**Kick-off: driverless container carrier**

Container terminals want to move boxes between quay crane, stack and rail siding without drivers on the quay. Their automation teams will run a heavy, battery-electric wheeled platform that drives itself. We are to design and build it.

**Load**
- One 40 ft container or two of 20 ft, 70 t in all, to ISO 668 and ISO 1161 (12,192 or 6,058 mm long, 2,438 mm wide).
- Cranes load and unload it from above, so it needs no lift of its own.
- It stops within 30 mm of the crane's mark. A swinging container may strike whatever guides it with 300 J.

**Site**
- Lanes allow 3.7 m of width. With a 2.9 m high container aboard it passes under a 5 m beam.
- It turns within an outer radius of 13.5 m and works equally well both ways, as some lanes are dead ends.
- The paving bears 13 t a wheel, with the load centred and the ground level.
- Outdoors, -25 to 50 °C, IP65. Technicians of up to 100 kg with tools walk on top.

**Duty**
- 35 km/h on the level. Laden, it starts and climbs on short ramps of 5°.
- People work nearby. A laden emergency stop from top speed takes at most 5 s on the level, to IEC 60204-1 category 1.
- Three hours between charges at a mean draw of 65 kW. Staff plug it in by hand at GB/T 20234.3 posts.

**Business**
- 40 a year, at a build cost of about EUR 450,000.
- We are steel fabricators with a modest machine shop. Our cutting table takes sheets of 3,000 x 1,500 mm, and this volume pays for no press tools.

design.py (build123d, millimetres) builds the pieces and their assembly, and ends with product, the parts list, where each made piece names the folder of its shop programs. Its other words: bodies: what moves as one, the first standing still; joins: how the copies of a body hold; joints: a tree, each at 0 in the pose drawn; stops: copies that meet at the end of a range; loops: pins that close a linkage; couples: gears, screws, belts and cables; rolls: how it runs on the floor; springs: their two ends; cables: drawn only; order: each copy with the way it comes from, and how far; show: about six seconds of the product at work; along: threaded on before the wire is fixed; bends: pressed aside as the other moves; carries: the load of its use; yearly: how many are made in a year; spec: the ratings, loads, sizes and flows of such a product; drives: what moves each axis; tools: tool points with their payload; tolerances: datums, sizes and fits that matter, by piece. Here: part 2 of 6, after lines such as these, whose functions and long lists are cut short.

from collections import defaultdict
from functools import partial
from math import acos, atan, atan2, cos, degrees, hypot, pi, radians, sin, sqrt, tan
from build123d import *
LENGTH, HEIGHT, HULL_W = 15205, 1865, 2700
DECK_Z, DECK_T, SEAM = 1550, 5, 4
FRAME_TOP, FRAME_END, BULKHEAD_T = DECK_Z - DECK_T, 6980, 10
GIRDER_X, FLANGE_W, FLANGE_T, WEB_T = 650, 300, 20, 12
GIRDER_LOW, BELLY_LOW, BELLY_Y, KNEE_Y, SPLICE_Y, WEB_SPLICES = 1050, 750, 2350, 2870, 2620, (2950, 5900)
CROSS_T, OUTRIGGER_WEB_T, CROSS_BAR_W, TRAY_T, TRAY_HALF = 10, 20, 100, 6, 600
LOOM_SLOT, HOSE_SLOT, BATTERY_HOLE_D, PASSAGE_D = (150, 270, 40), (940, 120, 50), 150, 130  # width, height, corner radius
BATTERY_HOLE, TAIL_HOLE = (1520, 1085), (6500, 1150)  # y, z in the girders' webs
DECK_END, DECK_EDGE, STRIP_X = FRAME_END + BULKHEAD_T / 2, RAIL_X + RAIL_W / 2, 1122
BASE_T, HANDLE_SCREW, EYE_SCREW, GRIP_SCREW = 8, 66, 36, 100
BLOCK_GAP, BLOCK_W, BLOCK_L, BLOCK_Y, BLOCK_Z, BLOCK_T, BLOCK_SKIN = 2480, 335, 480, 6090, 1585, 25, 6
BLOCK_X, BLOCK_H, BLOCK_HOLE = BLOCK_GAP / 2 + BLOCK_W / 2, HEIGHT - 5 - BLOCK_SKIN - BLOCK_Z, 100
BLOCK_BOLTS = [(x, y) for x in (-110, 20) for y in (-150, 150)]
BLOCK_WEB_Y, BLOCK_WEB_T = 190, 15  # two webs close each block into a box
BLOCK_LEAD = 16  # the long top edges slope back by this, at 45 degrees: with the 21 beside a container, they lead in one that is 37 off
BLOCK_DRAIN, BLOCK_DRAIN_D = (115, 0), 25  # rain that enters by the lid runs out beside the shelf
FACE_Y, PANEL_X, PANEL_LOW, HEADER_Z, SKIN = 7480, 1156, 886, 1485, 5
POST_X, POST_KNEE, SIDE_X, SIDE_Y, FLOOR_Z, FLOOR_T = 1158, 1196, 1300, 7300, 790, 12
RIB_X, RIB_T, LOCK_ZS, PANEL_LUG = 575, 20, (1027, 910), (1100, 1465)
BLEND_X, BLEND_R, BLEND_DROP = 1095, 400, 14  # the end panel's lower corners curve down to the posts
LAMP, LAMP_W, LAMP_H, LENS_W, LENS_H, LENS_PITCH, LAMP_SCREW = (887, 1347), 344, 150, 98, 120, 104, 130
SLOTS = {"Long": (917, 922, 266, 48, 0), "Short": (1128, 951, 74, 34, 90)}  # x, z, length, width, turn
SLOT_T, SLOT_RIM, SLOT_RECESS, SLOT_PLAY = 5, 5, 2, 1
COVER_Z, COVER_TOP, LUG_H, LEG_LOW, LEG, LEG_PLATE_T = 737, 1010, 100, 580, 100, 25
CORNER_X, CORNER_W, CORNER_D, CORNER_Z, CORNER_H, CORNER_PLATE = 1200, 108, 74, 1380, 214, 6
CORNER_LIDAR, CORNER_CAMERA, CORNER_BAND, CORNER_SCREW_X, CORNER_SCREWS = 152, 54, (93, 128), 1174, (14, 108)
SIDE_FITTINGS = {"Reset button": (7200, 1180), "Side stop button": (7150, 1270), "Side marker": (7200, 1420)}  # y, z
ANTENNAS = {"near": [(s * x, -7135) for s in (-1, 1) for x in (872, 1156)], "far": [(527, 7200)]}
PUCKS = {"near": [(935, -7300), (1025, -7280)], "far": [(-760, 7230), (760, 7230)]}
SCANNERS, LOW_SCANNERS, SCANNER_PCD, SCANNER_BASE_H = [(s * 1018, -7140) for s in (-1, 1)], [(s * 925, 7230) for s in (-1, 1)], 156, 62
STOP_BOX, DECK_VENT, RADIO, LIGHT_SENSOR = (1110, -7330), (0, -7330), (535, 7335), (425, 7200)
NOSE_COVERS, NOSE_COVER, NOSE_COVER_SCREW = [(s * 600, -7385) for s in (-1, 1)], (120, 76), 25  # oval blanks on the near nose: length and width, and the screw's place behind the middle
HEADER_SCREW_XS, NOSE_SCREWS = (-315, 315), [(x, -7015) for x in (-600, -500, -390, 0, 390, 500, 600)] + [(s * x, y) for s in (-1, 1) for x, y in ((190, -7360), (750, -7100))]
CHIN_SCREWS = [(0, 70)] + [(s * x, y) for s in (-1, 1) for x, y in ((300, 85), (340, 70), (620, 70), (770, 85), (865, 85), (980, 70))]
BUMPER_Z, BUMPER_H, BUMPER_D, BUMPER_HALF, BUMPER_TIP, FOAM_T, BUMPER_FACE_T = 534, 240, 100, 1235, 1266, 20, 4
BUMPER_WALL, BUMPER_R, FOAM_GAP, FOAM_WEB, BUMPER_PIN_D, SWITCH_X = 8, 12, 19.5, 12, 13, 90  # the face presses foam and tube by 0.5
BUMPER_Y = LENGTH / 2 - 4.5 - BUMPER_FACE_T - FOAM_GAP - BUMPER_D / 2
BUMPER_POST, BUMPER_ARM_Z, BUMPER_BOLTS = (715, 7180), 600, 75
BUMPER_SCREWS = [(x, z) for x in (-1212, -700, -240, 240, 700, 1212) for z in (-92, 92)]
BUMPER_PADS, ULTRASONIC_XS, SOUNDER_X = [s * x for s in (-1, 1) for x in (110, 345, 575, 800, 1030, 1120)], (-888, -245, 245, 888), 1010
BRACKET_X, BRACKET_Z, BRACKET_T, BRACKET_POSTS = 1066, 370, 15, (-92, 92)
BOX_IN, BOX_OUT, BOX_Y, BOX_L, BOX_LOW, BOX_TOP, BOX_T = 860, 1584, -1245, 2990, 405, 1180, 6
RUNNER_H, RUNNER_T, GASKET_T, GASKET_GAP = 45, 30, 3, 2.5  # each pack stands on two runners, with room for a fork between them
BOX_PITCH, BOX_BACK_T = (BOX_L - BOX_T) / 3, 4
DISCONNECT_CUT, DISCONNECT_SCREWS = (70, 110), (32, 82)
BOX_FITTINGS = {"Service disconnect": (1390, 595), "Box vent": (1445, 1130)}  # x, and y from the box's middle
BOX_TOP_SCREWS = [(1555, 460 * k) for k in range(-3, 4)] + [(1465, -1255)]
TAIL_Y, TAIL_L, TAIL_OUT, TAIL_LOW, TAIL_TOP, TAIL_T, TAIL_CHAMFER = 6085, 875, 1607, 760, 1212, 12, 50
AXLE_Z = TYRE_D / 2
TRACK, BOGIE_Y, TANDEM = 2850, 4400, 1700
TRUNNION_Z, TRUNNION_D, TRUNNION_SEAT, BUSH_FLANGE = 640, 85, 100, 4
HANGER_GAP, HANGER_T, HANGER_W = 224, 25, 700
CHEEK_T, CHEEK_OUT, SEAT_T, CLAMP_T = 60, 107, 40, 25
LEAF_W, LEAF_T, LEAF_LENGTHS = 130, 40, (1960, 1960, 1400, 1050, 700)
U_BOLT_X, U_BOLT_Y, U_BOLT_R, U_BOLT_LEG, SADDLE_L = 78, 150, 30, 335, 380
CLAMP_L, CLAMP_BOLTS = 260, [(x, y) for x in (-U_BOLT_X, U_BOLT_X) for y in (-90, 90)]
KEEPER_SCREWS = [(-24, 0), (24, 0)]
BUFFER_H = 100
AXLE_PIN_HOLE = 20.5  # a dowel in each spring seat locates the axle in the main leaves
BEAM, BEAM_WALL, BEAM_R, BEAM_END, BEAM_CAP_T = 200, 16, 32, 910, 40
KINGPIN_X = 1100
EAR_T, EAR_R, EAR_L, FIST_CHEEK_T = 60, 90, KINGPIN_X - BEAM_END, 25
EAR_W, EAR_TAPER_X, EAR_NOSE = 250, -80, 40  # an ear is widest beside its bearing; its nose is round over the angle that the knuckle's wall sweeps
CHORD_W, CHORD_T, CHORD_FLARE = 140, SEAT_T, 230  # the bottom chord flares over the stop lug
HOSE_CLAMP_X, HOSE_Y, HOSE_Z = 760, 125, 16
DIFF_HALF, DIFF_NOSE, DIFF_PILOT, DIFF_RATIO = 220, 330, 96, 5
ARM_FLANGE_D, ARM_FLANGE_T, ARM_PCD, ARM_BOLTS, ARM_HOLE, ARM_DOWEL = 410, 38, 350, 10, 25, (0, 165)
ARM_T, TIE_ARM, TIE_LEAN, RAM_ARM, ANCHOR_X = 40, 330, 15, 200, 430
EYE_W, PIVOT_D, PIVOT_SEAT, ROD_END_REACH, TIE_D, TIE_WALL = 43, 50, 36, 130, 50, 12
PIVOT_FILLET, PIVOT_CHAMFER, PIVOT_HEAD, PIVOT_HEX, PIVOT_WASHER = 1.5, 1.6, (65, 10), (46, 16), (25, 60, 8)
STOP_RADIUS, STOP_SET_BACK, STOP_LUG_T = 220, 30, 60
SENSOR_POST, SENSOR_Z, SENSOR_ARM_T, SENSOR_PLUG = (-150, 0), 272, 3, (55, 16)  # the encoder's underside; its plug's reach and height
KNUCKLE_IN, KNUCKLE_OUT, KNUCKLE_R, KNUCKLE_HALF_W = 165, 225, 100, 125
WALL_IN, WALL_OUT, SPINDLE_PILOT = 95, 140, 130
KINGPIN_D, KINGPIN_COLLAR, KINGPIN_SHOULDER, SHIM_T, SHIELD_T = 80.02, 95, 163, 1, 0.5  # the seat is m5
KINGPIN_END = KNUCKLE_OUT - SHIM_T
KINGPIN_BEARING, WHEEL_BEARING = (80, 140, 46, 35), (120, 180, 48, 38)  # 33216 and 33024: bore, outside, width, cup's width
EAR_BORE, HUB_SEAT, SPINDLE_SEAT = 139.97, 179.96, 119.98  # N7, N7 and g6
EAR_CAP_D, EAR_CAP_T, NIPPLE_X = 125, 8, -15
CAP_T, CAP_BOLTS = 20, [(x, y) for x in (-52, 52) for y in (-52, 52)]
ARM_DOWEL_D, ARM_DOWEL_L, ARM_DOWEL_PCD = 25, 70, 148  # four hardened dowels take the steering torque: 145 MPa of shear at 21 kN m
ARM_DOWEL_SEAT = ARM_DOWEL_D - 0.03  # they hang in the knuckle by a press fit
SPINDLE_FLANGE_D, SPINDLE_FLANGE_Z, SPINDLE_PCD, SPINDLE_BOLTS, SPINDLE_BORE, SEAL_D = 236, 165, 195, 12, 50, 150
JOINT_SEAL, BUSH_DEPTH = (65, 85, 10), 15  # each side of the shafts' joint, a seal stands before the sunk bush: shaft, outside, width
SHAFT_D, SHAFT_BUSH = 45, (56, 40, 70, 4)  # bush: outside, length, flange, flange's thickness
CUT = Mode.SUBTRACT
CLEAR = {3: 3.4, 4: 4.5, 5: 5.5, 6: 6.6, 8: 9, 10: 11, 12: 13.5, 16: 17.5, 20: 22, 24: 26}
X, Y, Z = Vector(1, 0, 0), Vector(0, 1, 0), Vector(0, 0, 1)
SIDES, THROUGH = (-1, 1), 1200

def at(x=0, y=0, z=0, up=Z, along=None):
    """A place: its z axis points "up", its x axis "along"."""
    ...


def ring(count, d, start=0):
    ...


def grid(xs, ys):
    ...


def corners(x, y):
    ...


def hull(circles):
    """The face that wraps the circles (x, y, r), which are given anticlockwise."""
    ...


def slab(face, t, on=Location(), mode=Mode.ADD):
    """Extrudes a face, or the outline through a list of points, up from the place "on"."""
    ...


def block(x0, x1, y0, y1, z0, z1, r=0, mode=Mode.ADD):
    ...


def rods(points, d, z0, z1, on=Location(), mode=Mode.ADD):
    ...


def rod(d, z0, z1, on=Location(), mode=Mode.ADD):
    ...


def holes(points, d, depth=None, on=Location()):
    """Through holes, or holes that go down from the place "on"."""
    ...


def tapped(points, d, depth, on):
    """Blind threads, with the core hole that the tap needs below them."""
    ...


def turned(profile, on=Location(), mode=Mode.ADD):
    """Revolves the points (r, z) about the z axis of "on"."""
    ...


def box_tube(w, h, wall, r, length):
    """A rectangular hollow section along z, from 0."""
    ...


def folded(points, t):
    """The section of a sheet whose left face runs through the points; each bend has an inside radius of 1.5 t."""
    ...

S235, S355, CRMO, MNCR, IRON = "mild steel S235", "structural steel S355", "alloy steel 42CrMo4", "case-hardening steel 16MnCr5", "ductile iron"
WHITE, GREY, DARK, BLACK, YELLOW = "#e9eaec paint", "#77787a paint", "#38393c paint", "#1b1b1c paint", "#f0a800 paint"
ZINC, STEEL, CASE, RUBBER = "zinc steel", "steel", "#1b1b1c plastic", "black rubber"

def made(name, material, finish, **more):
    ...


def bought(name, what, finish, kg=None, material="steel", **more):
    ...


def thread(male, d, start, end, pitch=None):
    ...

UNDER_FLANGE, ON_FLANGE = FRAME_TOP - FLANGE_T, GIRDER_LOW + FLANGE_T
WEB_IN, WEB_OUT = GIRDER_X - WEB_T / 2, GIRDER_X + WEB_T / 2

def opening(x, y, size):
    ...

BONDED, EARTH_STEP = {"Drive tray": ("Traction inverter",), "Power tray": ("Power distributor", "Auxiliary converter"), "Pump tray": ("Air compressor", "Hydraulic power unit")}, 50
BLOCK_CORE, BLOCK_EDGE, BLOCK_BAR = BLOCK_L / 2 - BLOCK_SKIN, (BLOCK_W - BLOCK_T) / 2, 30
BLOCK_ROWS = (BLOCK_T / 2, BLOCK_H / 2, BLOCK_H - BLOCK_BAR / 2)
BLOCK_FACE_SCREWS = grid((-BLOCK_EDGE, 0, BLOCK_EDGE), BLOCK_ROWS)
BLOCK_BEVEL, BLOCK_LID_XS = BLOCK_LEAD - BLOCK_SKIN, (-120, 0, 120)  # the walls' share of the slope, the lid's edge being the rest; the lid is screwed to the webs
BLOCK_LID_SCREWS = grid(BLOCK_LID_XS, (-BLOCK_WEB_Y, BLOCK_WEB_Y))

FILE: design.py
@made("Block base", S355, GREY)
def make_block_base():
    with BuildPart() as part:
        block(-BLOCK_W / 2, BLOCK_W / 2, -BLOCK_CORE, BLOCK_CORE, 0, BLOCK_T)
        holes(BLOCK_BOLTS, CLEAR[20])
        holes([BLOCK_DRAIN], BLOCK_DRAIN_D)
        for s in SIDES:
            tapped([(x, 0) for x in (-BLOCK_EDGE, 0, BLOCK_EDGE)], 8, 14, at(y=s * BLOCK_CORE, z=BLOCK_T / 2, up=s * Y))
    return part.part


@made("Block side", S355, GREY)
def make_block_side():
    with BuildPart() as part:
        slab([(BLOCK_T, 0), (BLOCK_H - BLOCK_BEVEL, 0), (BLOCK_H, BLOCK_BEVEL), (BLOCK_H, BLOCK_T), (BLOCK_T, BLOCK_T)], 2 * BLOCK_CORE, at(x=-BLOCK_CORE, up=X))
        for s, z in grid(SIDES, BLOCK_ROWS[1:]):
            tapped([(0, 0)], 8, 14, at(s * BLOCK_CORE, z, BLOCK_T / 2, s * X))
    return part.part


@made("Block web", S355, GREY)
def make_block_web():
    half = (BLOCK_W - 2 * BLOCK_T) / 2
    with BuildPart() as part:
        slab([(10 - half, BLOCK_T), (half - 10, BLOCK_T), (half, BLOCK_T + 10), (half, BLOCK_H), (-half, BLOCK_H), (-half, BLOCK_T + 10)], BLOCK_WEB_T)
        tapped(grid(BLOCK_LID_XS, [0]), 8, 14, at(y=BLOCK_H, z=BLOCK_WEB_T / 2, up=Y))
    return part.part


@made("Block bar", S235, GREY)
def make_block_bar():
    with BuildPart() as part:
        Box(BLOCK_W - 2 * BLOCK_T, BLOCK_BAR, BLOCK_BAR)
        holes([(0, 0)], 8, on=at(up=Y))
    return part.part


@made("Block face", S235, GREY)
def make_block_face():
    with BuildPart() as part:
        half = [(BLOCK_W / 2, 0, 3), (BLOCK_W / 2, BLOCK_H - BLOCK_BEVEL), (BLOCK_W / 2 - BLOCK_BEVEL, BLOCK_H)]
        slab(half + [(-p[0], *p[1:]) for p in half[::-1]], BLOCK_SKIN)
        holes(BLOCK_FACE_SCREWS, CLEAR[8])
    return part.part


@made("Block lid", S235, "#8a8b8d paint")
def make_block_lid():
    with BuildPart() as part:
        low, high = BLOCK_W / 2 - BLOCK_BEVEL, BLOCK_W / 2 - BLOCK_LEAD
        slab([(-low, 0), (low, 0), (high, BLOCK_SKIN), (-high, BLOCK_SKIN)], BLOCK_L, at(y=BLOCK_L / 2, up=-Y))
        slab(hull([(0, -35, BLOCK_HOLE / 2), (0, 35, BLOCK_HOLE / 2)]), BLOCK_SKIN, mode=CUT)
        holes(BLOCK_LID_SCREWS, CLEAR[8])
    return part.part


@made("Block ring", S235, "#8a8b8d paint")
def make_block_ring():
    with BuildPart() as part:
        slab(hull([(0, -35, BLOCK_HOLE / 2 + 15), (0, 35, BLOCK_HOLE / 2 + 15)]), 5)
        slab(hull([(0, -35, BLOCK_HOLE / 2), (0, 35, BLOCK_HOLE / 2)]), 5, mode=CUT)
    return part.part


# ---------------------------------------------------------------- noses, drawn at the near end
NOSE_BACK, INNER_X, INNER_Y = -FRAME_END - BULKHEAD_T, SIDE_X - SKIN, SKIN - FACE_Y
CHIN_LOW = FLOOR_Z + 6
CHIN_L, CHIN_ANGLE = hypot(INNER_Y + SIDE_Y, PANEL_LOW - CHIN_LOW), degrees(atan2(PANEL_LOW - CHIN_LOW, -INNER_Y - SIDE_Y))
GUARD_SCREWS = [(x, FLOOR_Z + 45) for x in (-750, -250, 250, 750)]
BUMPER_FEET = [(s * BUMPER_POST[0] + x, y - BUMPER_POST[1]) for s in SIDES for x, y in corners(BUMPER_BOLTS, BUMPER_BOLTS)]


@made("Bulkhead", S355, WHITE)
def make_bulkhead():
    with BuildPart() as part:
        block(-INNER_X, INNER_X, FLOOR_Z, FRAME_TOP, 0, BULKHEAD_T)
        block(-400, 400, 1130, 1470, 0, BULKHEAD_T, 80, CUT)
        holes(GUARD_SCREWS, 8)
    return part.part


@made("Stone guard", S235, BLACK)
def make_stone_guard():
    with BuildPart() as part:
        block(-1240, 1240, BUMPER_ARM_Z - 20, FLOOR_Z + 70, 0, 4, 20)
        holes(GUARD_SCREWS, CLEAR[8])
    return part.part


@made("Nose floor", S355, WHITE)
def make_nose_floor():
    with BuildPart() as part:
        slab([(-INNER_X, NOSE_BACK), (-INNER_X, 8 - SIDE_Y), (4 - INNER_X, -SIDE_Y), (INNER_X - 4, -SIDE_Y), (INNER_X, 8 - SIDE_Y), (INNER_X, NOSE_BACK)], FLOOR_T)
        holes(BUMPER_FEET, 12)
        holes([(s * BUMPER_POST[0], -BUMPER_POST[1]) for s in SIDES], 70)
    return part.part


@made("Chin", S235, WHITE)
def make_chin():
    right = [(BLEND_X - 50, 0), (BLEND_X - 50, 5), (POST_KNEE - 9, 5), (INNER_X - 4, CHIN_L)]
    with BuildPart() as part:
        slab(right + [(-x, y) for x, y in right[::-1]], SKIN)
        holes(CHIN_SCREWS, 8)
    return part.part


@made("Nose rib", S355, WHITE)
def make_nose_rib():
    header, floor = 100 - FACE_Y, FLOOR_Z + FLOOR_T
    with BuildPart() as part:
        slab([(INNER_Y, PANEL_LOW), (-SIDE_Y, CHIN_LOW), (-SIDE_Y, floor), (NOSE_BACK, floor), (NOSE_BACK, FRAME_TOP), (header, FRAME_TOP), (header, HEADER_Z), (INNER_Y, HEADER_Z)], RIB_T)
        block(INNER_Y + 70, NOSE_BACK - 70, 940, 1420, 0, RIB_T, 80, CUT)
        for z in (*LOCK_ZS, PANEL_LUG[1]):
            tapped([(0, 0)], 10, 18, at(INNER_Y, z, RIB_T / 2, -X))
    return part.part


@made("Header", S355, WHITE)
def make_header():
    with BuildPart() as part:
        box_tube(100, FRAME_TOP - HEADER_Z, 5, 12, 2 * PANEL_X)
        holes(grid([0], HEADER_SCREW_XS), 8, 6, at(y=(FRAME_TOP - HEADER_Z) / 2, z=PANEL_X, up=Y))
    return part.part


@made("Panel lug", S235, WHITE)
def make_panel_lug():
    with BuildPart() as part:
        block(-20, 20, -20, HEADER_Z - PANEL_LUG[1], 0, 25)
        holes([(0, 0)], 8)
    return part.part


POST_FOLD = [(SIDE_X, -FRAME_END), (SIDE_X, -SIDE_Y), (POST_KNEE, -FACE_Y), (POST_X, -FACE_Y)]


def corner_post(side):
    facet = Vector(SIDE_X - POST_KNEE, FACE_Y - SIDE_Y)
    along = facet.normalized()
    with BuildPart() as part:
        slab(folded(POST_FOLD, SKIN), FRAME_TOP - FLOOR_Z, Pos(0, 0, FLOOR_Z))
        slab([(-100, PANEL_LOW - BLEND_DROP), (12, PANEL_LOW - BLEND_DROP), (facet.length - 12, FLOOR_Z), (-100, FLOOR_Z)], 200, at(POST_KNEE, -FACE_Y, 0, along.cross(Z), along) * Pos(0, 0, -100), CUT)
        front = at(CORNER_SCREW_X, -FACE_Y, CORNER_Z, -Y)
        holes([(0, z) for z in CORNER_SCREWS], CLEAR[6], SKIN, front)
        holes([(0, z) for z in (CORNER_CAMERA, CORNER_LIDAR - 8)], 14, SKIN, front)
        holes([(-y, z) for y, z in SIDE_FITTINGS.values()], 16, SKIN, at(x=SIDE_X, up=X))
        if side < 0:
            mirror(about=Plane.YZ, mode=Mode.REPLACE)
    return part.part


@made("Right corner post", S235, WHITE)
def make_right_corner_post():
    return corner_post(1)


@made("Left corner post", S235, WHITE)
def make_left_corner_post():
    return corner_post(-1)


def nose_top(necks, screws=(), way=-1):
    """The plate over a nose; "necks" are tapped M16 x 1.5 for what stands on it."""
    front = FACE_Y - 12
    right = [(SIDE_X, DECK_END + SEAM / 2), (SIDE_X, SIDE_Y), (POST_KNEE + (SIDE_X - POST_KNEE) * 12 / (FACE_Y - SIDE_Y), front)]
    with BuildPart() as part:
        slab([(x, way * y) for x, y in right] + [(-x, way * y) for x, y in right[::-1]], DECK_T)
        holes(necks, 16)
        holes(screws, 5)
        holes(SCANNERS if way < 0 else [], 30)
        holes(grid(HEADER_SCREW_XS, [way * (FACE_Y - 50)]), CLEAR[8])
        holes([(x, -way * y) for x, y in NOSE_SCREWS] + [(x, y + NOSE_COVER_SCREW) for x, y in NOSE_COVERS if way < 0], 8)
    return part.part


SCANNER_SCREWS = ring(3, SCANNER_PCD, 90)
NECKS = {"near": [*ANTENNAS["near"], *PUCKS["near"], STOP_BOX, DECK_VENT], "far": [*ANTENNAS["far"], *PUCKS["far"], *LOW_SCANNERS, RADIO, LIGHT_SENSOR]}


@made("Near nose top", S235, WHITE)
def make_near_nose_top():
    return nose_top(NECKS["near"], [(x + u, y + v) for x, y in SCANNERS for u, v in SCANNER_SCREWS])


@made("Far nose top", S235, WHITE)
def make_far_nose_top():
    return nose_top(NECKS["far"], way=1)


@made("Nose cover", S235, WHITE)
def make_nose_cover():
    with BuildPart() as part:
        slab(slot(*NOSE_COVER), BASE_T, Rot(0, 0, 90))
        holes([(0, NOSE_COVER_SCREW)], CLEAR[8])
    return part.part


PANEL_SCREWS, PANEL_TOP_SCREWS = grid((-RIB_X, RIB_X), LOCK_ZS), grid((-RIB_X, RIB_X), PANEL_LUG[1:])


@made("End panel", S235, "#dcdddf paint")
def make_end_panel():
    top, notch = HEADER_Z - 3, (1128, CORNER_Z - 2)
    right = [(BLEND_X, PANEL_LOW, BLEND_R), (PANEL_X, PANEL_LOW - BLEND_DROP), (PANEL_X, notch[1]), (*notch, 3), (notch[0], top)]
    with BuildPart() as part:
        slab(right + [(-p[0], *p[1:]) for p in right[::-1]], SKIN)
        holes(PANEL_SCREWS + PANEL_TOP_SCREWS, CLEAR[10])
        holes([(s * PANEL_LUG[0], PANEL_LUG[1]) for s in SIDES], CLEAR[8])
        holes([(s * LAMP[0] + u * LAMP_SCREW, LAMP[1]) for s, u in corners(1, 1)], CLEAR[6])
        holes([(s * LAMP[0], LAMP[1]) for s in SIDES], 30)
        holes([(17 * (k - 2.5), 920) for k in range(6)], 12)  # vent
        for s in SIDES:
            for x, z, length, width, turn in SLOTS.values():
                slab(slot(length - 2 * SLOT_RIM, width - 2 * SLOT_RIM), SKIN, Pos(s * x, z) * Rot(0, 0, turn), CUT)
    return part.part


def slot(length, width):
    return hull([(s * (length - width) / 2, 0, width / 2) for s in SIDES])


def slot_insert(length, width):
    """A smoked pane with a raised rim; its back is a plug in the end panel's slot."""
    with BuildPart() as part:
        slab(slot(length, width), SLOT_T)
        slab(slot(length - 2 * SLOT_RIM, width - 2 * SLOT_RIM), SLOT_RECESS, Pos(0, 0, SLOT_T - SLOT_RECESS), CUT)
        slab(slot(length - 2 * SLOT_RIM - SLOT_PLAY, width - 2 * SLOT_RIM - SLOT_PLAY), SKIN, Pos(0, 0, -SKIN))
    return part.part


@made("Long slot insert", "PC", "#454648 plastic")
def make_long_slot_insert():
    return slot_insert(*SLOTS["Long"][2:4])


@made("Short slot insert", "PC", "#454648 plastic")
def make_short_slot_insert():
    return slot_insert(*SLOTS["Short"][2:4])


COVER_L, COVER_D, LUG_L = 290, HULL_W / 2 - SIDE_X, 310
COVER_FOLD, COVER_T = [(0, COVER_L / 2), (COVER_D, COVER_L / 2), (COVER_D, -COVER_L / 2), (0, -COVER_L / 2)], 3


@made("Side cover", S235, WHITE)
def make_side_cover():
    with BuildPart() as part:
        slab(folded(COVER_FOLD, COVER_T), COVER_TOP - COVER_Z)
    return part.part


@made("Tow lug", S355, WHITE)
def make_tow_lug():
    with BuildPart() as part:
        block(-COVER_D / 2, COVER_D / 2, 0, LUG_H, 0, LUG_L)
        tapped([(0, LUG_H / 2)], 10, 20, at(z=LUG_L))
    return part.part


@made("Leg", S355, WHITE)
def make_leg():
    with BuildPart() as part:
        box_tube(LEG, LEG, 6, 12, FLOOR_Z - LEG_LOW)
    return part.part


@made("Leg plate", S355, WHITE)
def make_leg_plate():
    with BuildPart() as part:
        block(-LEG / 2, LEG / 2, -LEG / 2, LEG / 2, 0, LEG_PLATE_T, 12)
        holes([(0, 0)], 24)
    return part.part


@bought("Jack foot", "screw jack foot M24, 110 square", "#c9cacc paint", 3, threads=[thread(True, 24, (0, 0, 0), (0, 0, -40))])
def make_jack_foot():
    with BuildPart() as part:
        turned([(0, -40), (12, -40), (12, 0), (38, 0), (38, 68), (0, 68)])
        block(-52, 52, -52, 52, 68, 80, 10)
    return part.part


# The corner's sensor housing: x across, y up, z forward from its back
@made("Corner plate", S235, BLACK)
def make_corner_plate():
    with BuildPart() as part:
        block(-70, 62, 4, 182, 0, CORNER_PLATE, 8)
        holes([(CORNER_SCREW_X - CORNER_X, z) for z in CORNER_SCREWS], CLEAR[6])
        block(-34, 10, CORNER_CAMERA - 12, CORNER_CAMERA + 12, 0, CORNER_PLATE, 8, CUT)
        block(-34, 10, CORNER_LIDAR - 18, CORNER_LIDAR + 8, 0, CORNER_PLATE, 8, CUT)
    return part.part


INSERTS = {6: (9, 12), 16: (22, 12)}  # thread: outside, length


def insert_holes(points, d, on):
    holes(points, INSERTS[d][0], INSERTS[d][1], on)
    holes(points, d + 0.6, 3 * INSERTS[d][1] if d > 6 else 18, on)


def make_insert(d):
    with BuildPart() as part:
        rod(INSERTS[d][0], -INSERTS[d][1], 0)
        holes([(0, 0)], d)
    return part.part


for name, d, pitch in (("Screw insert", 6, 1), ("Neck insert", 16, 1.5)):
    bought(name, f"knurled heat-set insert M{d} x {pitch}", "brass", material="brass C360", threads=[thread(False, d, (0, 0, 0), (0, 0, -INSERTS[d][1]), pitch)])(partial(make_insert, d))

CORNER_THREADS = grid((CORNER_SCREW_X - CORNER_X, CORNER_X - CORNER_SCREW_X), CORNER_SCREWS)


@made("Corner housing", "PA12", "#e9eaec plastic")
def make_corner_housing():
    with BuildPart() as part:
        block(-CORNER_W / 2, CORNER_W / 2, 0, CORNER_H, 0, CORNER_D)
        fillet(part.edges().group_by(Axis.Z)[-1] + part.edges().filter_by(Axis.Z), 5)
        block(-36.3, 36.3, CORNER_LIDAR - 27.3, CORNER_LIDAR + 27.3, 0, 64.2, 6, CUT)
        block(-29.3, 29.3, CORNER_LIDAR - 22.3, CORNER_LIDAR + 22.3, 0, CORNER_D, 6, CUT)
        rods([(0, CORNER_CAMERA)], 68.6, 0, 64.2, mode=CUT)
        holes([(0, CORNER_CAMERA)], 56.6)
        insert_holes(CORNER_THREADS, 6, at(up=-Z, along=-X))
        insert_holes([(0, 0)], 16, at(y=CORNER_H, z=CORNER_D / 2, up=Y))
    return part.part


@made("Corner guard", "PA12", CASE)
def make_corner_guard():
    w = CORNER_W / 2
    with BuildPart() as part:
        slab([(-w - 6, -20), (w + 6, -20), (w + 6, -CORNER_D - 8, 14), (-w - 6, -CORNER_D - 8, 14)], CORNER_BAND[1] - CORNER_BAND[0])
        slab([(-w - 0.2, 0), (w + 0.2, 0), (w + 0.2, -CORNER_D - 0.1, 5), (-w - 0.2, -CORNER_D - 0.1, 5)], 50, mode=CUT)
    return part.part


# ---------------------------------------------------------------- bumpers: x across, y up, z forward from the beam's middle
BRACKET_BOLT_XS = [s * BRACKET_X + u for s in SIDES for u in BRACKET_POSTS]
READER_SCREWS, SIDE_PLUG = [(-150, 0), (150, 0)], (42, 10)  # each sensor's plug faces the back of the beam, where the loom is clipped: its reach and drop


@made("Bumper beam", S235, WHITE)
def make_bumper_beam():
    with BuildPart() as part:
        slab([(x * BUMPER_H / 2, y * BUMPER_D / 2, BUMPER_R) for x, y in ((-1, -1), (1, -1), (1, 1), (-1, 1))], 2 * BUMPER_HALF, at(x=-BUMPER_HALF, up=X))
        slab([(x * (BUMPER_H / 2 - BUMPER_WALL), y * (BUMPER_D / 2 - BUMPER_WALL), BUMPER_R - BUMPER_WALL) for x, y in ((-1, -1), (1, -1), (1, 1), (-1, 1))], 2 * BUMPER_HALF, at(x=-BUMPER_HALF, up=X), CUT)
        front, back, top, under = at(z=BUMPER_D / 2), at(z=-BUMPER_D / 2, up=-Z), at(y=BUMPER_H / 2, up=Y), at(y=-BUMPER_H / 2, up=-Y)
        for wall in (front, back):
            holes([*BUMPER_SCREWS, (0, 0)], BUMPER_PIN_D + 1.5, BUMPER_WALL + 1, wall)  # the face's guide pins, and the hose
        holes([(SWITCH_X, 0)], 16, BUMPER_WALL + 1, back)
        holes(grid(BUMPER_PADS, [0]), 8, BUMPER_WALL + 1, top)
        holes(grid(BRACKET_BOLT_XS, [0]), 8, BUMPER_WALL + 1, under)
        holes(grid([*ULTRASONIC_XS, -SOUNDER_X, SOUNDER_X], [0]), 16, BUMPER_WALL + 1, under)
        holes(READER_SCREWS, 8, BUMPER_WALL + 1, under)
    return part.part


BUMPER_CORNER = BUMPER_TIP - BUMPER_HALF
BUMPER_FOLD = [(x, s * (BUMPER_H / 2 - y)) for s in (1, -1) for x, y in ((-20, BUMPER_WALL), (BUMPER_WALL + 2, BUMPER_WALL), (BUMPER_CORNER, BUMPER_CORNER - 2))[::s]]


@made("Bumper end", S235, WHITE)
def make_bumper_end():
    with BuildPart() as part:  # its two tabs plug into the beam
        slab(folded(BUMPER_FOLD, BUMPER_FACE_T), BUMPER_D - 2 * BUMPER_R)
    return part.part


@made("Bumper arm", S355, DARK)
def make_bumper_arm():
    with BuildPart() as part:
        block(-58, 58, BUMPER_POST[1] - BUMPER_Y + BUMPER_D / 2, 0, 0, 15)
        rod(116, 0, 15)
        holes([(0, 0)], 50)
    return part.part


BUMPER_POST_L = FLOOR_Z - FLOOR_T - BUMPER_ARM_Z - 15


@made("Bumper post", S355, "#8a8b8d paint")
def make_bumper_post():
    with BuildPart() as part:
        rod(100, 0, BUMPER_POST_L)
        holes([(0, 0)], 84)
    return part.part


@made("Bumper flange", S355, DARK)
def make_bumper_flange():
    with BuildPart() as part:
        block(-100, 100, -100, 100, 0, FLOOR_T, 20)
        holes(corners(BUMPER_BOLTS, BUMPER_BOLTS), CLEAR[12])
        holes([(0, 0)], 70)
    return part.part


def chamfered(half_w, half_h, corner):
    right = [(half_w - corner, -half_h), (half_w, corner - half_h), (half_w, half_h - corner), (half_w - corner, half_h)]
    return right + [(-x, y) for x, y in right[::-1]]


@made("Bumper foam", "foam", "#e9eaec plastic")
def make_bumper_foam():
    ribs, half = (-1232, -600, 0, 600, 1232), FOAM_WEB / 2
    with BuildPart() as part:  # a soft lattice that keeps the dirt out: a leg presses the face in by 1 mm with about 100 N
        slab(chamfered(BUMPER_TIP, BUMPER_H / 2, BUMPER_CORNER), FOAM_T)
        slab(slot(2340, FOAM_T + 2), FOAM_T, mode=CUT)
        for s, (x0, x1) in grid(SIDES, list(zip(ribs, ribs[1:]))):
            block(x0 + half, x1 - half, *sorted((s * (FOAM_T / 2 + 1 + FOAM_WEB), s * (BUMPER_H / 2 - FOAM_WEB))), 0, FOAM_T, 6, CUT)
    return part.part


NIPPLE_L = 24


@bought("Bumper tube", "pressure-wave sensing tube, 20 x 2300, D-section with adhesive back, closed ends, with a hose nipple", RUBBER, 0.5, "rubber EPDM")
def make_bumper_tube():
    with BuildPart() as part:
        rod(FOAM_T, -1155, 1155, at(up=X))
        block(-1155, 1155, -FOAM_T / 2, FOAM_T / 2, -FOAM_T / 2, 0)
        rod(FOAM_T - 6, -1150, 1150, at(up=X), CUT)
        rod(8, -NIPPLE_L, -8.5)
        rod(5, -NIPPLE_L, 0, mode=CUT)
    return part.part


BUMPER_PIN_L = BUMPER_D + FOAM_GAP


@bought("Bumper pin", "stripper bolt 13 x 119.5 with socket head and female thread M8, stainless", STEEL, material="stainless steel 304", threads=[thread(False, 8, (0, 0, BUMPER_PIN_L), (0, 0, BUMPER_PIN_L - 16))])
def make_bumper_pin():
    with BuildPart() as part:  # screwed to the face, it slides through both walls of the beam; its head is the outward stop
        turned([(0, -10), (10, -10), (10, 0), (BUMPER_PIN_D / 2, 0), (BUMPER_PIN_D / 2, BUMPER_PIN_L), (0, BUMPER_PIN_L)])
        holes([(0, 0)], 8, 16, at(z=BUMPER_PIN_L))
        hexagon(8, -10, -4, CUT)
    return part.part


@made("Bumper face", S235, YELLOW)
def make_bumper_face():
    with BuildPart() as part:  # it slides back with its screws and pins, and squeezes the tube
        slab(chamfered(BUMPER_HALF + 8, BUMPER_H / 2 - 2, 12), BUMPER_FACE_T)
        holes(BUMPER_SCREWS, CLEAR[8])
    return part.part


GUARD_FEET, GUARD_H, RADAR_PLUG_Z = [(-56, 0), (56, 0)], 96, 41


@made("Bracket tray", S235, ZINC)
def make_bracket_tray():
    with BuildPart() as part:
        block(-108, 108, -70, 65, 0, BRACKET_T, 8)
        holes(grid(BRACKET_POSTS, [0]), CLEAR[8])
        holes(GUARD_FEET, CLEAR[6])
        holes([(0, 0)], 8)  # drain, shut by a screw and its sealing washer
    return part.part


BRACKET_POST_L = BUMPER_Z - BRACKET_Z - BRACKET_T


@made("Bracket post", S235, ZINC)
def make_bracket_post():
    with BuildPart() as part:
        rod(22, 0, BRACKET_POST_L)
        holes([(0, 0)], 14)
    return part.part


@made("Bracket guard", "PA12", "#b4b5b8 plastic")
def make_bracket_guard():
    with BuildPart() as part:
        slab([(-70, 55, 5), (-70, -45), (-45, -62), (45, -62), (70, -45), (70, 55, 5)], GUARD_H)
        rod(46, GUARD_H, BRACKET_POST_L - 0.5)
        block(-36.6, 36.6, -52.6, 30.6, 0, 82.6, mode=CUT)
        block(-32, 32, -70, 0, 0, 78, mode=CUT)
        holes([(0, 0)], 36)
        holes([(0, 0)], 24, 30, at(y=55, z=RADAR_PLUG_Z, up=Y))
        insert_holes(GUARD_FEET, 6, at(up=-Z))
    return part.part


# ---------------------------------------------------------------- side boxes, drawn on the right
BOX_FRAME_LOW, BOX_UNDER = BOX_LOW - 30, BOX_TOP - 4
BOX_BAYS = (-BOX_PITCH, 0, BOX_PITCH)

PACK_X, PACK_FEET, BOX_HOLE = 1230, (230, 420), (1230, 1060)
INLET_HALF, INLET_SCREWS = 75, (60, 60)
DOOR_SCREWS = grid((-420, -140, 140, 420), (BOX_FRAME_LOW + 18, BOX_UNDER - 35)) + grid((-473, 473), (640, 890))
DOORWAY, DOOR = (-460, 460, BOX_LOW + BOX_T - 1, BOX_UNDER - 60), (-485, 485, BOX_FRAME_LOW + 3, BOX_UNDER - 15)
PACK_FRONT, PACK_BACK, PACK_BOLT_Z, EARTH_LUG_Y = PACK_FEET[0] + 20, -PACK_FEET[0] - 30, 22, 365
# The cables' places in the box's seal: y and z from the middle of its hole, and diameter
TRANSIT = {"+": (0, 21, 18), "-": (0, 45, 18), "cells": (-58, 0, 8), "coolant": (35, -30, 22), "charge": (45, 15, 22), "inlet": (-30, 35, 8)}  # on the left, the main switch's cable takes the charge cable's way


@made("Box floor", S235, WHITE)
def make_box_floor():
    with BuildPart() as part:
        block(BOX_IN, BOX_OUT - BOX_T, -BOX_L / 2, BOX_L / 2, 0, BOX_T)
    return part.part


@made("Pack runner", S235, WHITE)
def make_pack_runner():
    hook, stop = RUNNER_H + 10.5, PACK_BACK - 3
    with BuildPart() as part:  # the hook holds the back of the pack's foot down; a bolt goes into the front
        slab([(stop - 40, 0), (PACK_FRONT, 0), (PACK_FRONT, RUNNER_H - 5), (PACK_FRONT - 15, RUNNER_H), (stop, RUNNER_H), (stop, hook), (stop + 25, hook), (stop + 45, hook + 8), (stop + 45, hook + 25), (stop - 40, hook + 25, 10)], RUNNER_T)
        tapped([(0, 0)], 12, 24, at(PACK_FRONT, PACK_BOLT_Z, RUNNER_T / 2, X))
    return part.part


@made("Earth lug", S235, WHITE)
def make_earth_lug():
    with BuildPart() as part:
        block(-20, 20, 0, 40, 0, 20)
        holes([(0, PACK_BOLT_Z)], 8)
    return part.part


@made("Box top", S235, "#d8d9db paint")
def make_box_top():
    with BuildPart() as part:
        block(BOX_IN, BOX_OUT, -BOX_L / 2, BOX_L / 2, 0, BOX_TOP - BOX_UNDER)
        holes([BOX_FITTINGS["Box vent"]], 16)
        holes(BOX_TOP_SCREWS, 6)
        x, y = BOX_FITTINGS["Service disconnect"]
        opening(x, y, (*DISCONNECT_CUT, 10))
        holes([(x + u, y + v) for u, v in corners(*DISCONNECT_SCREWS)], CLEAR[8])
    return part.part


@made("Box back", S235, WHITE)
def make_box_back():
    with BuildPart() as part:
        block(-BOX_L / 2, BOX_L / 2, BOX_LOW + BOX_T, BOX_UNDER, 0, BOX_BACK_T)
        holes([(-BATTERY_HOLE[0] - BOX_Y, BATTERY_HOLE[1])], BATTERY_HOLE_D)
    return part.part


def box_wall():
    block(BOX_IN + BOX_BACK_T, BOX_OUT - BOX_T, BOX_LOW + BOX_T, BOX_UNDER, 0, BOX_T)


@made("Box end", S235, WHITE)
def make_box_end():
    with BuildPart() as part:
        box_wall()
    return part.part


@made("Box divider", S235, WHITE)
def make_box_divider():
    with BuildPart() as part:
        box_wall()
        holes([BOX_HOLE], PASSAGE_D)
        holes([(BOX_HOLE[0] + u, BOX_HOLE[1] + v) for u, v in corners(*INLET_SCREWS)], CLEAR[8])
    return part.part


@made("Box frame", S235, WHITE)
def make_box_frame():
    with BuildPart() as part:
        block(-BOX_L / 2, BOX_L / 2, BOX_FRAME_LOW, BOX_UNDER, 0, BOX_T)
        for y in BOX_BAYS:
            block(y + DOORWAY[0], y + DOORWAY[1], *DOORWAY[2:], 0, BOX_T, 8, CUT)
            holes([(y + u, z) for u, z in DOOR_SCREWS], 6)
    return part.part


@made("Box door", S235, WHITE)
def make_box_door():
    with BuildPart() as part:
        block(*DOOR, 0, 3, 15)
        holes(DOOR_SCREWS, CLEAR[6])
    return part.part


@made("Door gasket", "rubber EPDM", RUBBER)
def make_door_gasket():
    with BuildPart() as part:
        block(*DOOR, 0, GASKET_T, 15)
        block(*DOORWAY, 0, GASKET_T, 8, CUT)
        holes(DOOR_SCREWS, CLEAR[6])
    return part.part


@made("Inlet gasket", "rubber EPDM", RUBBER)
def make_inlet_gasket():
    with BuildPart() as part:
        block(-INLET_HALF, INLET_HALF, -INLET_HALF, INLET_HALF, 0, GASKET_T, 10)
        holes([(0, 0)], PASSAGE_D)
        holes(corners(*INLET_SCREWS), CLEAR[8])
    return part.part


@bought("Box seal", "split rubber cable transit that its own screws swell into a hole of 150, IP67, spare ways plugged", RUBBER, material="rubber EPDM")
def make_box_seal():
    r = BATTERY_HOLE_D / 2
    with BuildPart() as part:
        turned([(0, -8), (r + 8, -8), (r + 8, 0), (r, 0), (r, BOX_BACK_T), (r + 8, BOX_BACK_T), (r + 8, BOX_BACK_T + 8), (0, BOX_BACK_T + 8)])
        for y, z, d in TRANSIT.values():
            holes([(-y, z)], d)
    return part.part


@made("Box hanger", S355, WHITE)
def make_box_hanger():
    toe, low = GIRDER_X + FLANGE_W / 2 + 5, BELLY_LOW + FLANGE_T
    with BuildPart() as part:
        slab([(WEB_OUT, low + 25), (WEB_OUT + 25, low), (toe, low), (toe, BOX_LOW + 150), (BOX_IN, BOX_LOW + 20), (BOX_IN, BOX_UNDER), (WEB_OUT, BOX_UNDER)], CROSS_T)
    return part.part


TAIL_FEET, TAIL_UNIT_X = (250, 330), 1230
TAIL_EDGE = [(BOX_IN, TAIL_TOP), (TAIL_OUT - TAIL_CHAMFER, TAIL_TOP), (TAIL_OUT, TAIL_TOP - TAIL_CHAMFER), (TAIL_OUT, TAIL_LOW)]
TAIL_TOP_SCREWS, TAIL_SIDE_SCREWS = (1290, 1510), (820, 1110)
TAIL_BAR_SCREWS = [TAIL_L * k / 4 for k in (1, 2, 3)]
TAIL_LID_SCREWS = grid(TAIL_TOP_SCREWS, (-TAIL_T / 2, TAIL_T / 2 - TAIL_L)) + grid(TAIL_TOP_SCREWS[1:], [-y for y in TAIL_BAR_SCREWS])


@made("Tail wall", S235, WHITE)
def make_tail_wall():
    toe = GIRDER_X + FLANGE_W / 2 + 10
    with BuildPart() as part:
        slab([(WEB_OUT, TAIL_TOP), *[(*p, 6) for p in TAIL_EDGE[1:3]], (TAIL_OUT, TAIL_LOW + BOX_T), (toe, TAIL_LOW + BOX_T), (toe, ON_FLANGE), (WEB_OUT + 25, ON_FLANGE), (WEB_OUT, ON_FLANGE + 25)], TAIL_T)
        tapped([(x, 0) for x in TAIL_TOP_SCREWS], 6, 12, at(y=TAIL_TOP, z=TAIL_T / 2, up=Y))
        tapped([(z, 0) for z in TAIL_SIDE_SCREWS], 6, 12, at(x=TAIL_OUT, z=TAIL_T / 2, up=X))
    return part.part


@made("Tail bar", S235, WHITE)
def make_tail_bar():
    with BuildPart() as part:
        block(-15, 15, TAIL_T, TAIL_L - TAIL_T, -TAIL_T, 0)
        holes(grid([0], TAIL_BAR_SCREWS), 6)
    return part.part


@made("Tail floor", S235, WHITE)
def make_tail_floor():
    with BuildPart() as part:
        block(BOX_IN, TAIL_OUT, -TAIL_L / 2, TAIL_L / 2, 0, BOX_T)
        holes([(TAIL_UNIT_X + u, v) for u, v in corners(*TAIL_FEET)], CLEAR[12])
        holes([(TAIL_UNIT_X + TAIL_FEET[0], TAIL_FEET[1] + EARTH_STEP)], CLEAR[8])  # for the chiller's earth; on the left it is a drain
    return part.part


TAIL_FOLD = [(x + COVER_T * u, z + COVER_T * v) for (x, z), (u, v) in zip(TAIL_EDGE, ((0, 1), (tan(pi / 8), 1), (1, tan(pi / 8)), (1, 0)))]


@made("Tail cover", S235, WHITE)
def make_tail_cover():
    ends = (TAIL_T / 2, TAIL_L - TAIL_T / 2)
    with BuildPart() as part:
        slab(folded(TAIL_FOLD, COVER_T), TAIL_L)
        holes(TAIL_LID_SCREWS, CLEAR[6], 3, at(y=TAIL_TOP + 3, up=Y))
        holes(grid(TAIL_SIDE_SCREWS, ends), CLEAR[6], 3, at(x=TAIL_OUT + 3, up=X))
        for z, y in grid(range(TAIL_LOW + 50, TAIL_TOP - 100, 36), (0.29 * TAIL_L, 0.71 * TAIL_L)):  # air slots
            slab(slot(320, 18), 3, at(TAIL_OUT, z, y, X, Z), CUT)
    return part.part


# ---------------------------------------------------------------- suspension
SPRING_Z = AXLE_Z + BEAM / 2 + SEAT_T


@made("Trunnion pin", CRMO, STEEL)
def make_trunnion_pin():
    r, grip = TRUNNION_D / 2 - 0.02, HANGER_GAP + 2 * HANGER_T
    with BuildPart() as part:
        turned([(0, 0), (r - 2, 0), (r, 2), (r, grip), (50, grip), (50, grip + 9), (49, grip + 10), (0, grip + 10)])
        tapped(KEEPER_SCREWS, 12, 24, at(up=-Z))
    return part.part


@made("Trunnion keeper", S355, ZINC)
def make_trunnion_keeper():
    with BuildPart() as part:
        rod(110, 0, 10)
        holes(KEEPER_SCREWS, CLEAR[12])
    return part.part


@bought("Trunnion bush", "flanged bronze bush with graphite plugs, 85 x 100 x 60", "bronze", material="phosphor bronze")
def make_trunnion_bush():
    bore, seat = TRUNNION_D / 2 + 0.05, TRUNNION_SEAT / 2 + 0.02  # pressed in; it needs no grease
    with BuildPart() as part:
        turned([(bore, -CHEEK_T), (seat - 1, -CHEEK_T), (seat, 2 - CHEEK_T), (seat, 0), (60, 0), (60, BUSH_FLANGE), (bore + 1, BUSH_FLANGE), (bore, BUSH_FLANGE - 1)])
    return part.part


@made("Saddle cheek", S355, DARK)
def make_saddle_cheek():
    rise = SPRING_Z - SEAT_T - TRUNNION_Z
    with BuildPart() as part:
        slab([(-110, rise), (-110, -110, 100), (110, -110, 100), (110, rise)], CHEEK_T)
        holes([(0, 0)], TRUNNION_SEAT)
    return part.part


@made("Saddle seat", S355, DARK)
def make_saddle_seat():
    with BuildPart() as part:
        block(-CHEEK_OUT, CHEEK_OUT, -SADDLE_L / 2, SADDLE_L / 2, 0, SEAT_T, 15)
        holes(corners(U_BOLT_X, U_BOLT_Y), 25)
        holes([(0, 0)], 16)
    return part.part


def leaf(length, pins=()):
    with BuildPart() as part:
        block(-LEAF_W / 2, LEAF_W / 2, -length / 2, length / 2, 0, LEAF_T)  # straight when free; the rated load bends the pack 22 mm
        holes([(0, 0)], CLEAR[16])
        holes(grid([0], pins), AXLE_PIN_HOLE)
    return part.part


@made("Main leaf", "spring steel", BLACK)
def make_main_leaf():
    return leaf(LEAF_LENGTHS[0], (-TANDEM / 2, TANDEM / 2))


@made("Third leaf", "spring steel", BLACK)
def make_third_leaf():
    return leaf(LEAF_LENGTHS[2])


@made("Fourth leaf", "spring steel", BLACK)
def make_fourth_leaf():
    return leaf(LEAF_LENGTHS[3])


@made("Fifth leaf", "spring steel", BLACK)
def make_fifth_leaf():
    return leaf(LEAF_LENGTHS[4])


@made("Pack pad", S355, DARK)
def make_pack_pad():
    with BuildPart() as part:
        slab([(x * LEAF_W / 2, y, U_BOLT_R - 12) for x, y in ((-1, 0), (1, 0), (1, SEAT_T), (-1, SEAT_T))], SADDLE_L, at(y=SADDLE_L / 2, up=-Y))
        holes([(0, 0)], CLEAR[16])
    return part.part


@bought("U-bolt", "square U-bolt M24 x 132 x 335, class 10.9", ZINC, threads=[thread(True, 24, (s * U_BOLT_X, 0, 90 - U_BOLT_LEG), (s * U_BOLT_X, 0, -U_BOLT_LEG)) for s in SIDES])
def make_u_bolt():
    with BuildPart() as part:
        with BuildLine(Plane.XZ):
            FilletPolyline((-U_BOLT_X, -U_BOLT_LEG), (-U_BOLT_X, 12), (U_BOLT_X, 12), (U_BOLT_X, -U_BOLT_LEG), radius=U_BOLT_R)
        with BuildSketch(Plane((-U_BOLT_X, 0, -U_BOLT_LEG))):
            Circle(12)
        sweep()
    return part.part


@made("Spring clamp", S355, DARK)
def make_spring_clamp():
    with BuildPart() as part:
        block(-CHEEK_OUT - 8, CHEEK_OUT + 8, -CLAMP_L / 2, CLAMP_L / 2, 0, CLAMP_T, 15)
        holes(CLAMP_BOLTS, CLEAR[24])
    return part.part


@bought("Bump buffer", "rubber buffer 100 x 100 with M16 stud", RUBBER, 1.2, "rubber NR", threads=[thread(True, 16, (0, 0, 0), (0, 0, -16))])
def make_bump_buffer():
    with BuildPart() as part:
        turned([(0, -16), (8, -16), (8, 0), (50, 0), (50, BUFFER_H), (0, BUFFER_H)])
    return part.part


# ---------------------------------------------------------------- axle beams and steering
ARM_TOP, ANCHOR_Z = -KNUCKLE_OUT, -BEAM / 2 - CHORD_T - ARM_T
EYE_Z = ARM_TOP + 1 + EYE_W / 2
TIE_PIN = (-TIE_ARM * sin(radians(TIE_LEAN)), TIE_ARM * cos(radians(TIE_LEAN)))
TIE_SPAN = 2 * (KINGPIN_X + TIE_PIN[0])
RAM_SPAN = KINGPIN_X - ANCHOR_X
ARM_EYE_R = 45
ARM_ROOT = DIFF_HALF + ARM_FLANGE_T
SPINDLE_SPOTS, ARM_DOWELS = ring(SPINDLE_BOLTS, SPINDLE_PCD, 180 / SPINDLE_BOLTS), ring(4, ARM_DOWEL_PCD)


@made("Axle beam", S355, DARK)
def make_axle_beam():
    with BuildPart() as part:
        box_tube(BEAM, BEAM, BEAM_WALL, BEAM_R, 2 * BEAM_END)
        for s in SIDES:
            holes([(0, 0)], 8, BEAM_WALL + 1, at(x=-BEAM / 2, z=BEAM_END + s * HOSE_CLAMP_X, up=-X))
    return part.part


@made("Axle arm", S355, DARK)
def make_axle_arm():
    with BuildPart() as part:
        box_tube(BEAM, BEAM, BEAM_WALL, BEAM_R, BEAM_END - ARM_ROOT)
        holes([(0, 0)], 8, BEAM_WALL + 1, at(y=BEAM / 2, z=HOSE_CLAMP_X - ARM_ROOT, up=Y))
    return part.part


TOP_CHORD = [(GIRDER_X - 200, CHORD_W / 2, 100), (GIRDER_X - CHEEK_OUT, CLAMP_L / 2, 15), (GIRDER_X + CHEEK_OUT, CLAMP_L / 2, 15), (BEAM_END, EAR_R)]
BOTTOM_CHORD = [(BEAM_END - 330, CHORD_W / 2, 100), (BEAM_END - 130, CHORD_FLARE / 2, 100), (BEAM_END - 60, CHORD_FLARE / 2, 100), (BEAM_END, EAR_R)]


def chord(edge, whole, seats=()):
    """A driven arm's chord runs from its flange to its fist; an idler's is whole, from fist to fist."""
    half = [(-p[0], *p[1:]) for p in edge[::-1]] + edge if whole else [(ARM_ROOT, CHORD_W / 2), *edge]
    with BuildPart() as part:
        slab([(p[0], -p[1], *p[2:]) for p in half] + half[::-1], CHORD_T)
        holes([(seat + x, y) for seat in seats for x, y in CLAMP_BOLTS], 24)
        holes(grid(seats, [0]), 20)
    return part.part


@made("Top chord", S355, DARK)
def make_top_chord():
    return chord(TOP_CHORD, False, [GIRDER_X])


@made("Bottom chord", S355, DARK)
def make_bottom_chord():
    return chord(BOTTOM_CHORD, False)


@made("Top beam chord", S355, DARK)
def make_top_beam_chord():
    return chord(TOP_CHORD, True, [-GIRDER_X, GIRDER_X])


@made("Bottom beam chord", S355, DARK)
def make_bottom_beam_chord():
    return chord(BOTTOM_CHORD, True)


@made("Arm flange", S355, DARK)
def make_arm_flange():
    with BuildPart() as part:
        rod(ARM_FLANGE_D, 0, ARM_FLANGE_T)
        holes([(0, 0)], DIFF_PILOT)
        holes(ring(ARM_BOLTS, ARM_PCD), ARM_HOLE)
        holes([ARM_DOWEL], 20)
    return part.part


def beam_cap(bore, seal=False):
    with BuildPart() as part:
        block(-BEAM / 2, BEAM / 2, -BEAM / 2, BEAM / 2, 0, BEAM_CAP_T, BEAM / 2 - EAR_R)
        holes([(0, 0)], bore)
        holes([(0, 0)] * seal, JOINT_SEAL[1], BUSH_DEPTH, at(z=BEAM_CAP_T))
    return part.part


@made("Beam cap", S355, DARK)
def make_beam_cap():
    return beam_cap(9)  # the hole vents the beam


@made("Arm cap", S355, DARK)
def make_arm_cap():
    return beam_cap(SHAFT_BUSH[0], seal=True)


EAR_SEAT = BEAM / 2 + EAR_T - KINGPIN_SHOULDER + KINGPIN_BEARING[2]
NIPPLE = at(NIPPLE_X, EAR_W / 2, (EAR_CAP_T + EAR_T - EAR_SEAT) / 2, Y)


@made("Axle ear", S355, DARK)
def make_axle_ear():
    half, tip = EAR_W / 2, EAR_R / cos(radians(EAR_NOSE))
    edge = [(-EAR_L, EAR_R), (EAR_TAPER_X, half, 60), (tip - half * tan(radians(EAR_NOSE)), half, 25)]
    with BuildPart() as part:
        slab([(p[0], -p[1], *p[2:]) for p in edge] + [(tip, 0, EAR_R)] + edge[::-1], EAR_T)
        holes([(0, 0)], EAR_BORE, EAR_SEAT, at(z=EAR_T))
        holes([(0, 0)], EAR_CAP_D)  # the two ears are lined up through this bore, and a worn cup is driven out through it
        tapped([SENSOR_POST], 8, 18, at(z=EAR_T))
        holes([(0, 0)], 8, 10, NIPPLE)
        holes([(0, 0)], 7, half, NIPPLE)  # grease enters behind the bearing and leaves under the seal's lip
    return part.part


@made("Fist cheek", S355, DARK)
def make_fist_cheek():
    back, half = BEAM_END + BEAM_CAP_T - KINGPIN_X, BEAM / 2
    with BuildPart() as part:  # two of them tie the ears together as far as the kingpin's axis, round the shaft's joint and its boot
        slab([(back, -half), (0, -half), (0, 25 - half), (-75, -45, 30), (-75, 45, 30), (0, half - 25), (0, half), (back, half)], FIST_CHEEK_T)
    return part.part


@bought("Ear cap", "rubber-cased sealing cap 125 x 8", RUBBER, material="rubber NBR")
def make_ear_cap():
    with BuildPart() as part:
        rod(EAR_CAP_D, 0, EAR_CAP_T)
        holes([(0, 0)], EAR_CAP_D - 8, EAR_CAP_T - 3, at(z=EAR_CAP_T))
    return part.part


@bought("Kingpin seal", "steel sealing disc with NBR lip for a bearing 33216", ZINC)
def make_kingpin_seal():
    bore, face = KINGPIN_BEARING[0] / 2 + 0.1, BEAM / 2 + EAR_T - KINGPIN_SHOULDER
    with BuildPart() as part:  # clamped behind the cone; its lip runs on the ear
        turned([(bore, 0), (76, 0), (78, face), (81, face), (79, SHIELD_T), (bore, SHIELD_T)])
    return part.part


@bought("Grease nipple", "grease nipple DIN 71412 A, M8 x 1", ZINC, threads=[thread(True, 8, (0, 0, 0), (0, 0, -5.5), 1)])
def make_grease_nipple():
    with BuildPart() as part:
        turned([(0, -5.5), (4, -5.5), (4, 3), (2.2, 5.5), (3.25, 8), (2, 10), (0, 10)])
        hexagon(9, 0, 3)
    return part.part


HOSE_CLAMP_H = 45


@bought("Hose clamp", "twin clamp DIN 3015-3 for two hoses of 12, with steel cover and sleeve", CASE, 0.1, "PA6")
def make_hose_clamp():
    with BuildPart() as part:
        block(-15, 15, -32, 32, 0, HOSE_CLAMP_H, 3)
        holes([(s * HOSE_Z, 0) for s in SIDES], 12.2, on=at(z=HOSE_Y - BEAM / 2, up=X))
        holes([(0, 0)], CLEAR[8])
    return part.part


def pivot_seats(points):
    """Both mouths are chamfered, to clear the fillet under the pin's shoulder."""
    r, c = PIVOT_SEAT / 2, PIVOT_CHAMFER
    for x, y in points:
        turned([(0, 0), (r + c, 0), (r, c), (r, ARM_T - c), (r + c, ARM_T), (0, ARM_T)], Pos(x, y), CUT)


@made("Anchor plate", S355, DARK)
def make_anchor_plate():
    with BuildPart() as part:
        slab(hull([(0, -RAM_ARM, ARM_EYE_R), (55, 60, 20), (-55, 60, 20)]), ARM_T)
        pivot_seats([(0, -RAM_ARM)])
    return part.part


@made("Stop lug", S355, DARK, threads=[thread(False, 20, (0, 0, STOP_LUG_T), (0, 0, 0))])
def make_stop_lug():
    drop = KNUCKLE_OUT + ARM_T / 2 - BEAM / 2 - CHORD_T
    with BuildPart() as part:
        slab([(-45, drop), (-32, -30, 15), (32, -30, 15), (45, drop)], STOP_LUG_T)
        holes([(0, 0)], 20)
    return part.part


def knuckle_blank(top=WALL_OUT, ears=KNUCKLE_OUT, draft=0):
    """The knuckle's yoke: a wall and two ears, drawn from the sand along z."""
    tip, lean = -KNUCKLE_R - 5, tan(radians(1.2))
    half = [(ears + draft * (top - tip), top), (ears, tip), (KNUCKLE_IN + lean * (WALL_IN - tip), tip), (KNUCKLE_IN, WALL_IN, 12)]
    with BuildPart(mode=Mode.PRIVATE) as part:
        slab(half + [(-p[0], *p[1:]) for p in half[::-1]], 400, at(y=200, up=-Y))
        slab(hull([(0, 0, KNUCKLE_R), (KNUCKLE_HALF_W - 10, WALL_OUT + 20, 10), (10 - KNUCKLE_HALF_W, WALL_OUT + 20, 10)]), 600, at(x=-300, up=X), Mode.INTERSECT)
        turned([(0, WALL_IN - 1), (58, WALL_IN - 1), (56, top + 1), (0, top + 1)], mode=CUT)
    return part.part


@made("Knuckle", CRMO, DARK)
def make_knuckle():
    with BuildPart() as part:
        add(knuckle_blank())
        holes([(0, 0)], SPINDLE_PILOT, 12, at(z=WALL_OUT))
        holes(SPINDLE_SPOTS, 20)
        for s in SIDES:
            face = at(x=s * KNUCKLE_OUT, up=s * X, along=Z)
            holes([(0, 0)], KINGPIN_COLLAR, KNUCKLE_OUT - KNUCKLE_IN, face)
            holes(CAP_BOLTS, 20, KNUCKLE_OUT - KNUCKLE_IN, face)
            holes(ARM_DOWELS, ARM_DOWEL_SEAT, ARM_DOWEL_L / 2 + 1, face)
    return part.part


@made("Kingpin", CRMO, STEEL)
def make_kingpin():
    r, collar, tip, top = KINGPIN_D / 2, KINGPIN_COLLAR / 2 - 0.015, KINGPIN_SHOULDER - KINGPIN_BEARING[2], KINGPIN_END
    shoulder = KINGPIN_SHOULDER + SHIELD_T
    with BuildPart() as part:
        turned([(0, tip), (r - 1.5, tip), (r, tip + 1.5), (r, shoulder), (collar - 1, shoulder), (collar, shoulder + 1), (collar, top - 1), (collar - 1, top), (0, top)])
        tapped([(0, 0)], 16, 24, at(z=top))  # for the bolt or the encoder's shaft that locks it to the cap, and for the puller
    return part.part


@bought("Kingpin shim", "shim rings DIN 988, 75 x 95, a set of about 1 mm", STEEL)
def make_kingpin_shim():
    with BuildPart() as part:  # chosen at assembly, to preload the two bearings
        rod(KINGPIN_COLLAR - 0.3, 0, SHIM_T)
        holes([(0, 0)], 75)
    return part.part


@made("Kingpin cap", S355, DARK)
def make_kingpin_cap():
    with BuildPart() as part:
        rod(2 * KNUCKLE_R, 0, CAP_T)
        holes(CAP_BOLTS, CLEAR[20])
        holes([(0, 0)], CLEAR[16])
    return part.part


ARM_CIRCLES = [(0, -RAM_ARM, ARM_EYE_R), (0, 0, KNUCKLE_R), (*TIE_PIN, ARM_EYE_R)]


@made("Steering arm", S355, DARK)
def make_steering_arm():
    with BuildPart() as part:
        slab(hull(ARM_CIRCLES[:2]), ARM_T)
        slab(hull(ARM_CIRCLES[1:]), ARM_T)
        holes(CAP_BOLTS, CLEAR[20])
        holes(ARM_DOWELS, ARM_DOWEL_D)
        pivot_seats([(0, -RAM_ARM), TIE_PIN])
    return part.part


@bought("Arm dowel", "hardened dowel pin ISO 8735 A, 25 m6 x 70, with extractor thread", STEEL, material="bearing steel 100Cr6")
def make_arm_dowel():
    r = ARM_DOWEL_D / 2
    with BuildPart() as part:
        turned([(0, 0), (r - 1, 0), (r, 1), (r, ARM_DOWEL_L - 4), (r - 1, ARM_DOWEL_L), (0, ARM_DOWEL_L)])
        holes([(0, 0)], 14, 24, at(up=-Z))
    return part.part


@made("Pivot pin", CRMO, STEEL)
def make_pivot_pin():
    r, seat, top, low, end = PIVOT_D / 2 - 0.03, PIVOT_SEAT / 2 - 0.015, EYE_W + 2, 1 - ARM_T, -ARM_T - PIVOT_WASHER[2] - 34
    head, crown = PIVOT_HEAD[0] / 2, top + PIVOT_HEAD[1]
    with BuildPart() as part:
        turned([(0, end), (10, end), (12, end + 2), (12, low), (seat - 1, low), (seat, low + 1), (seat, 0, PIVOT_FILLET), (r - 1, 0), (r, 1), (r, top), (head, top), (head, crown - 1), (head - 1, crown), (0, crown)])
        hexagon(PIVOT_HEX[0], crown, crown + PIVOT_HEX[1])  # a spanner holds the pin while its nut is tightened, to 500 N m
    return part.part


@bought("Pivot washer", "hardened washer DIN 6340, 25 x 60 x 8", ZINC)
def make_pivot_washer():
    bore, outside, t = PIVOT_WASHER
    with BuildPart() as part:
        rod(outside, 0, t)
        holes([(0, 0)], bore)
    return part.part


TIE_L, TIE_THREAD = round(TIE_SPAN - 2 * ROD_END_REACH), 60
TIE_PITCHES = {-1: 2, 1: 1.5}  # the two ends differ, so each turn of the tube sets the toe by 0.5 with the pins in place
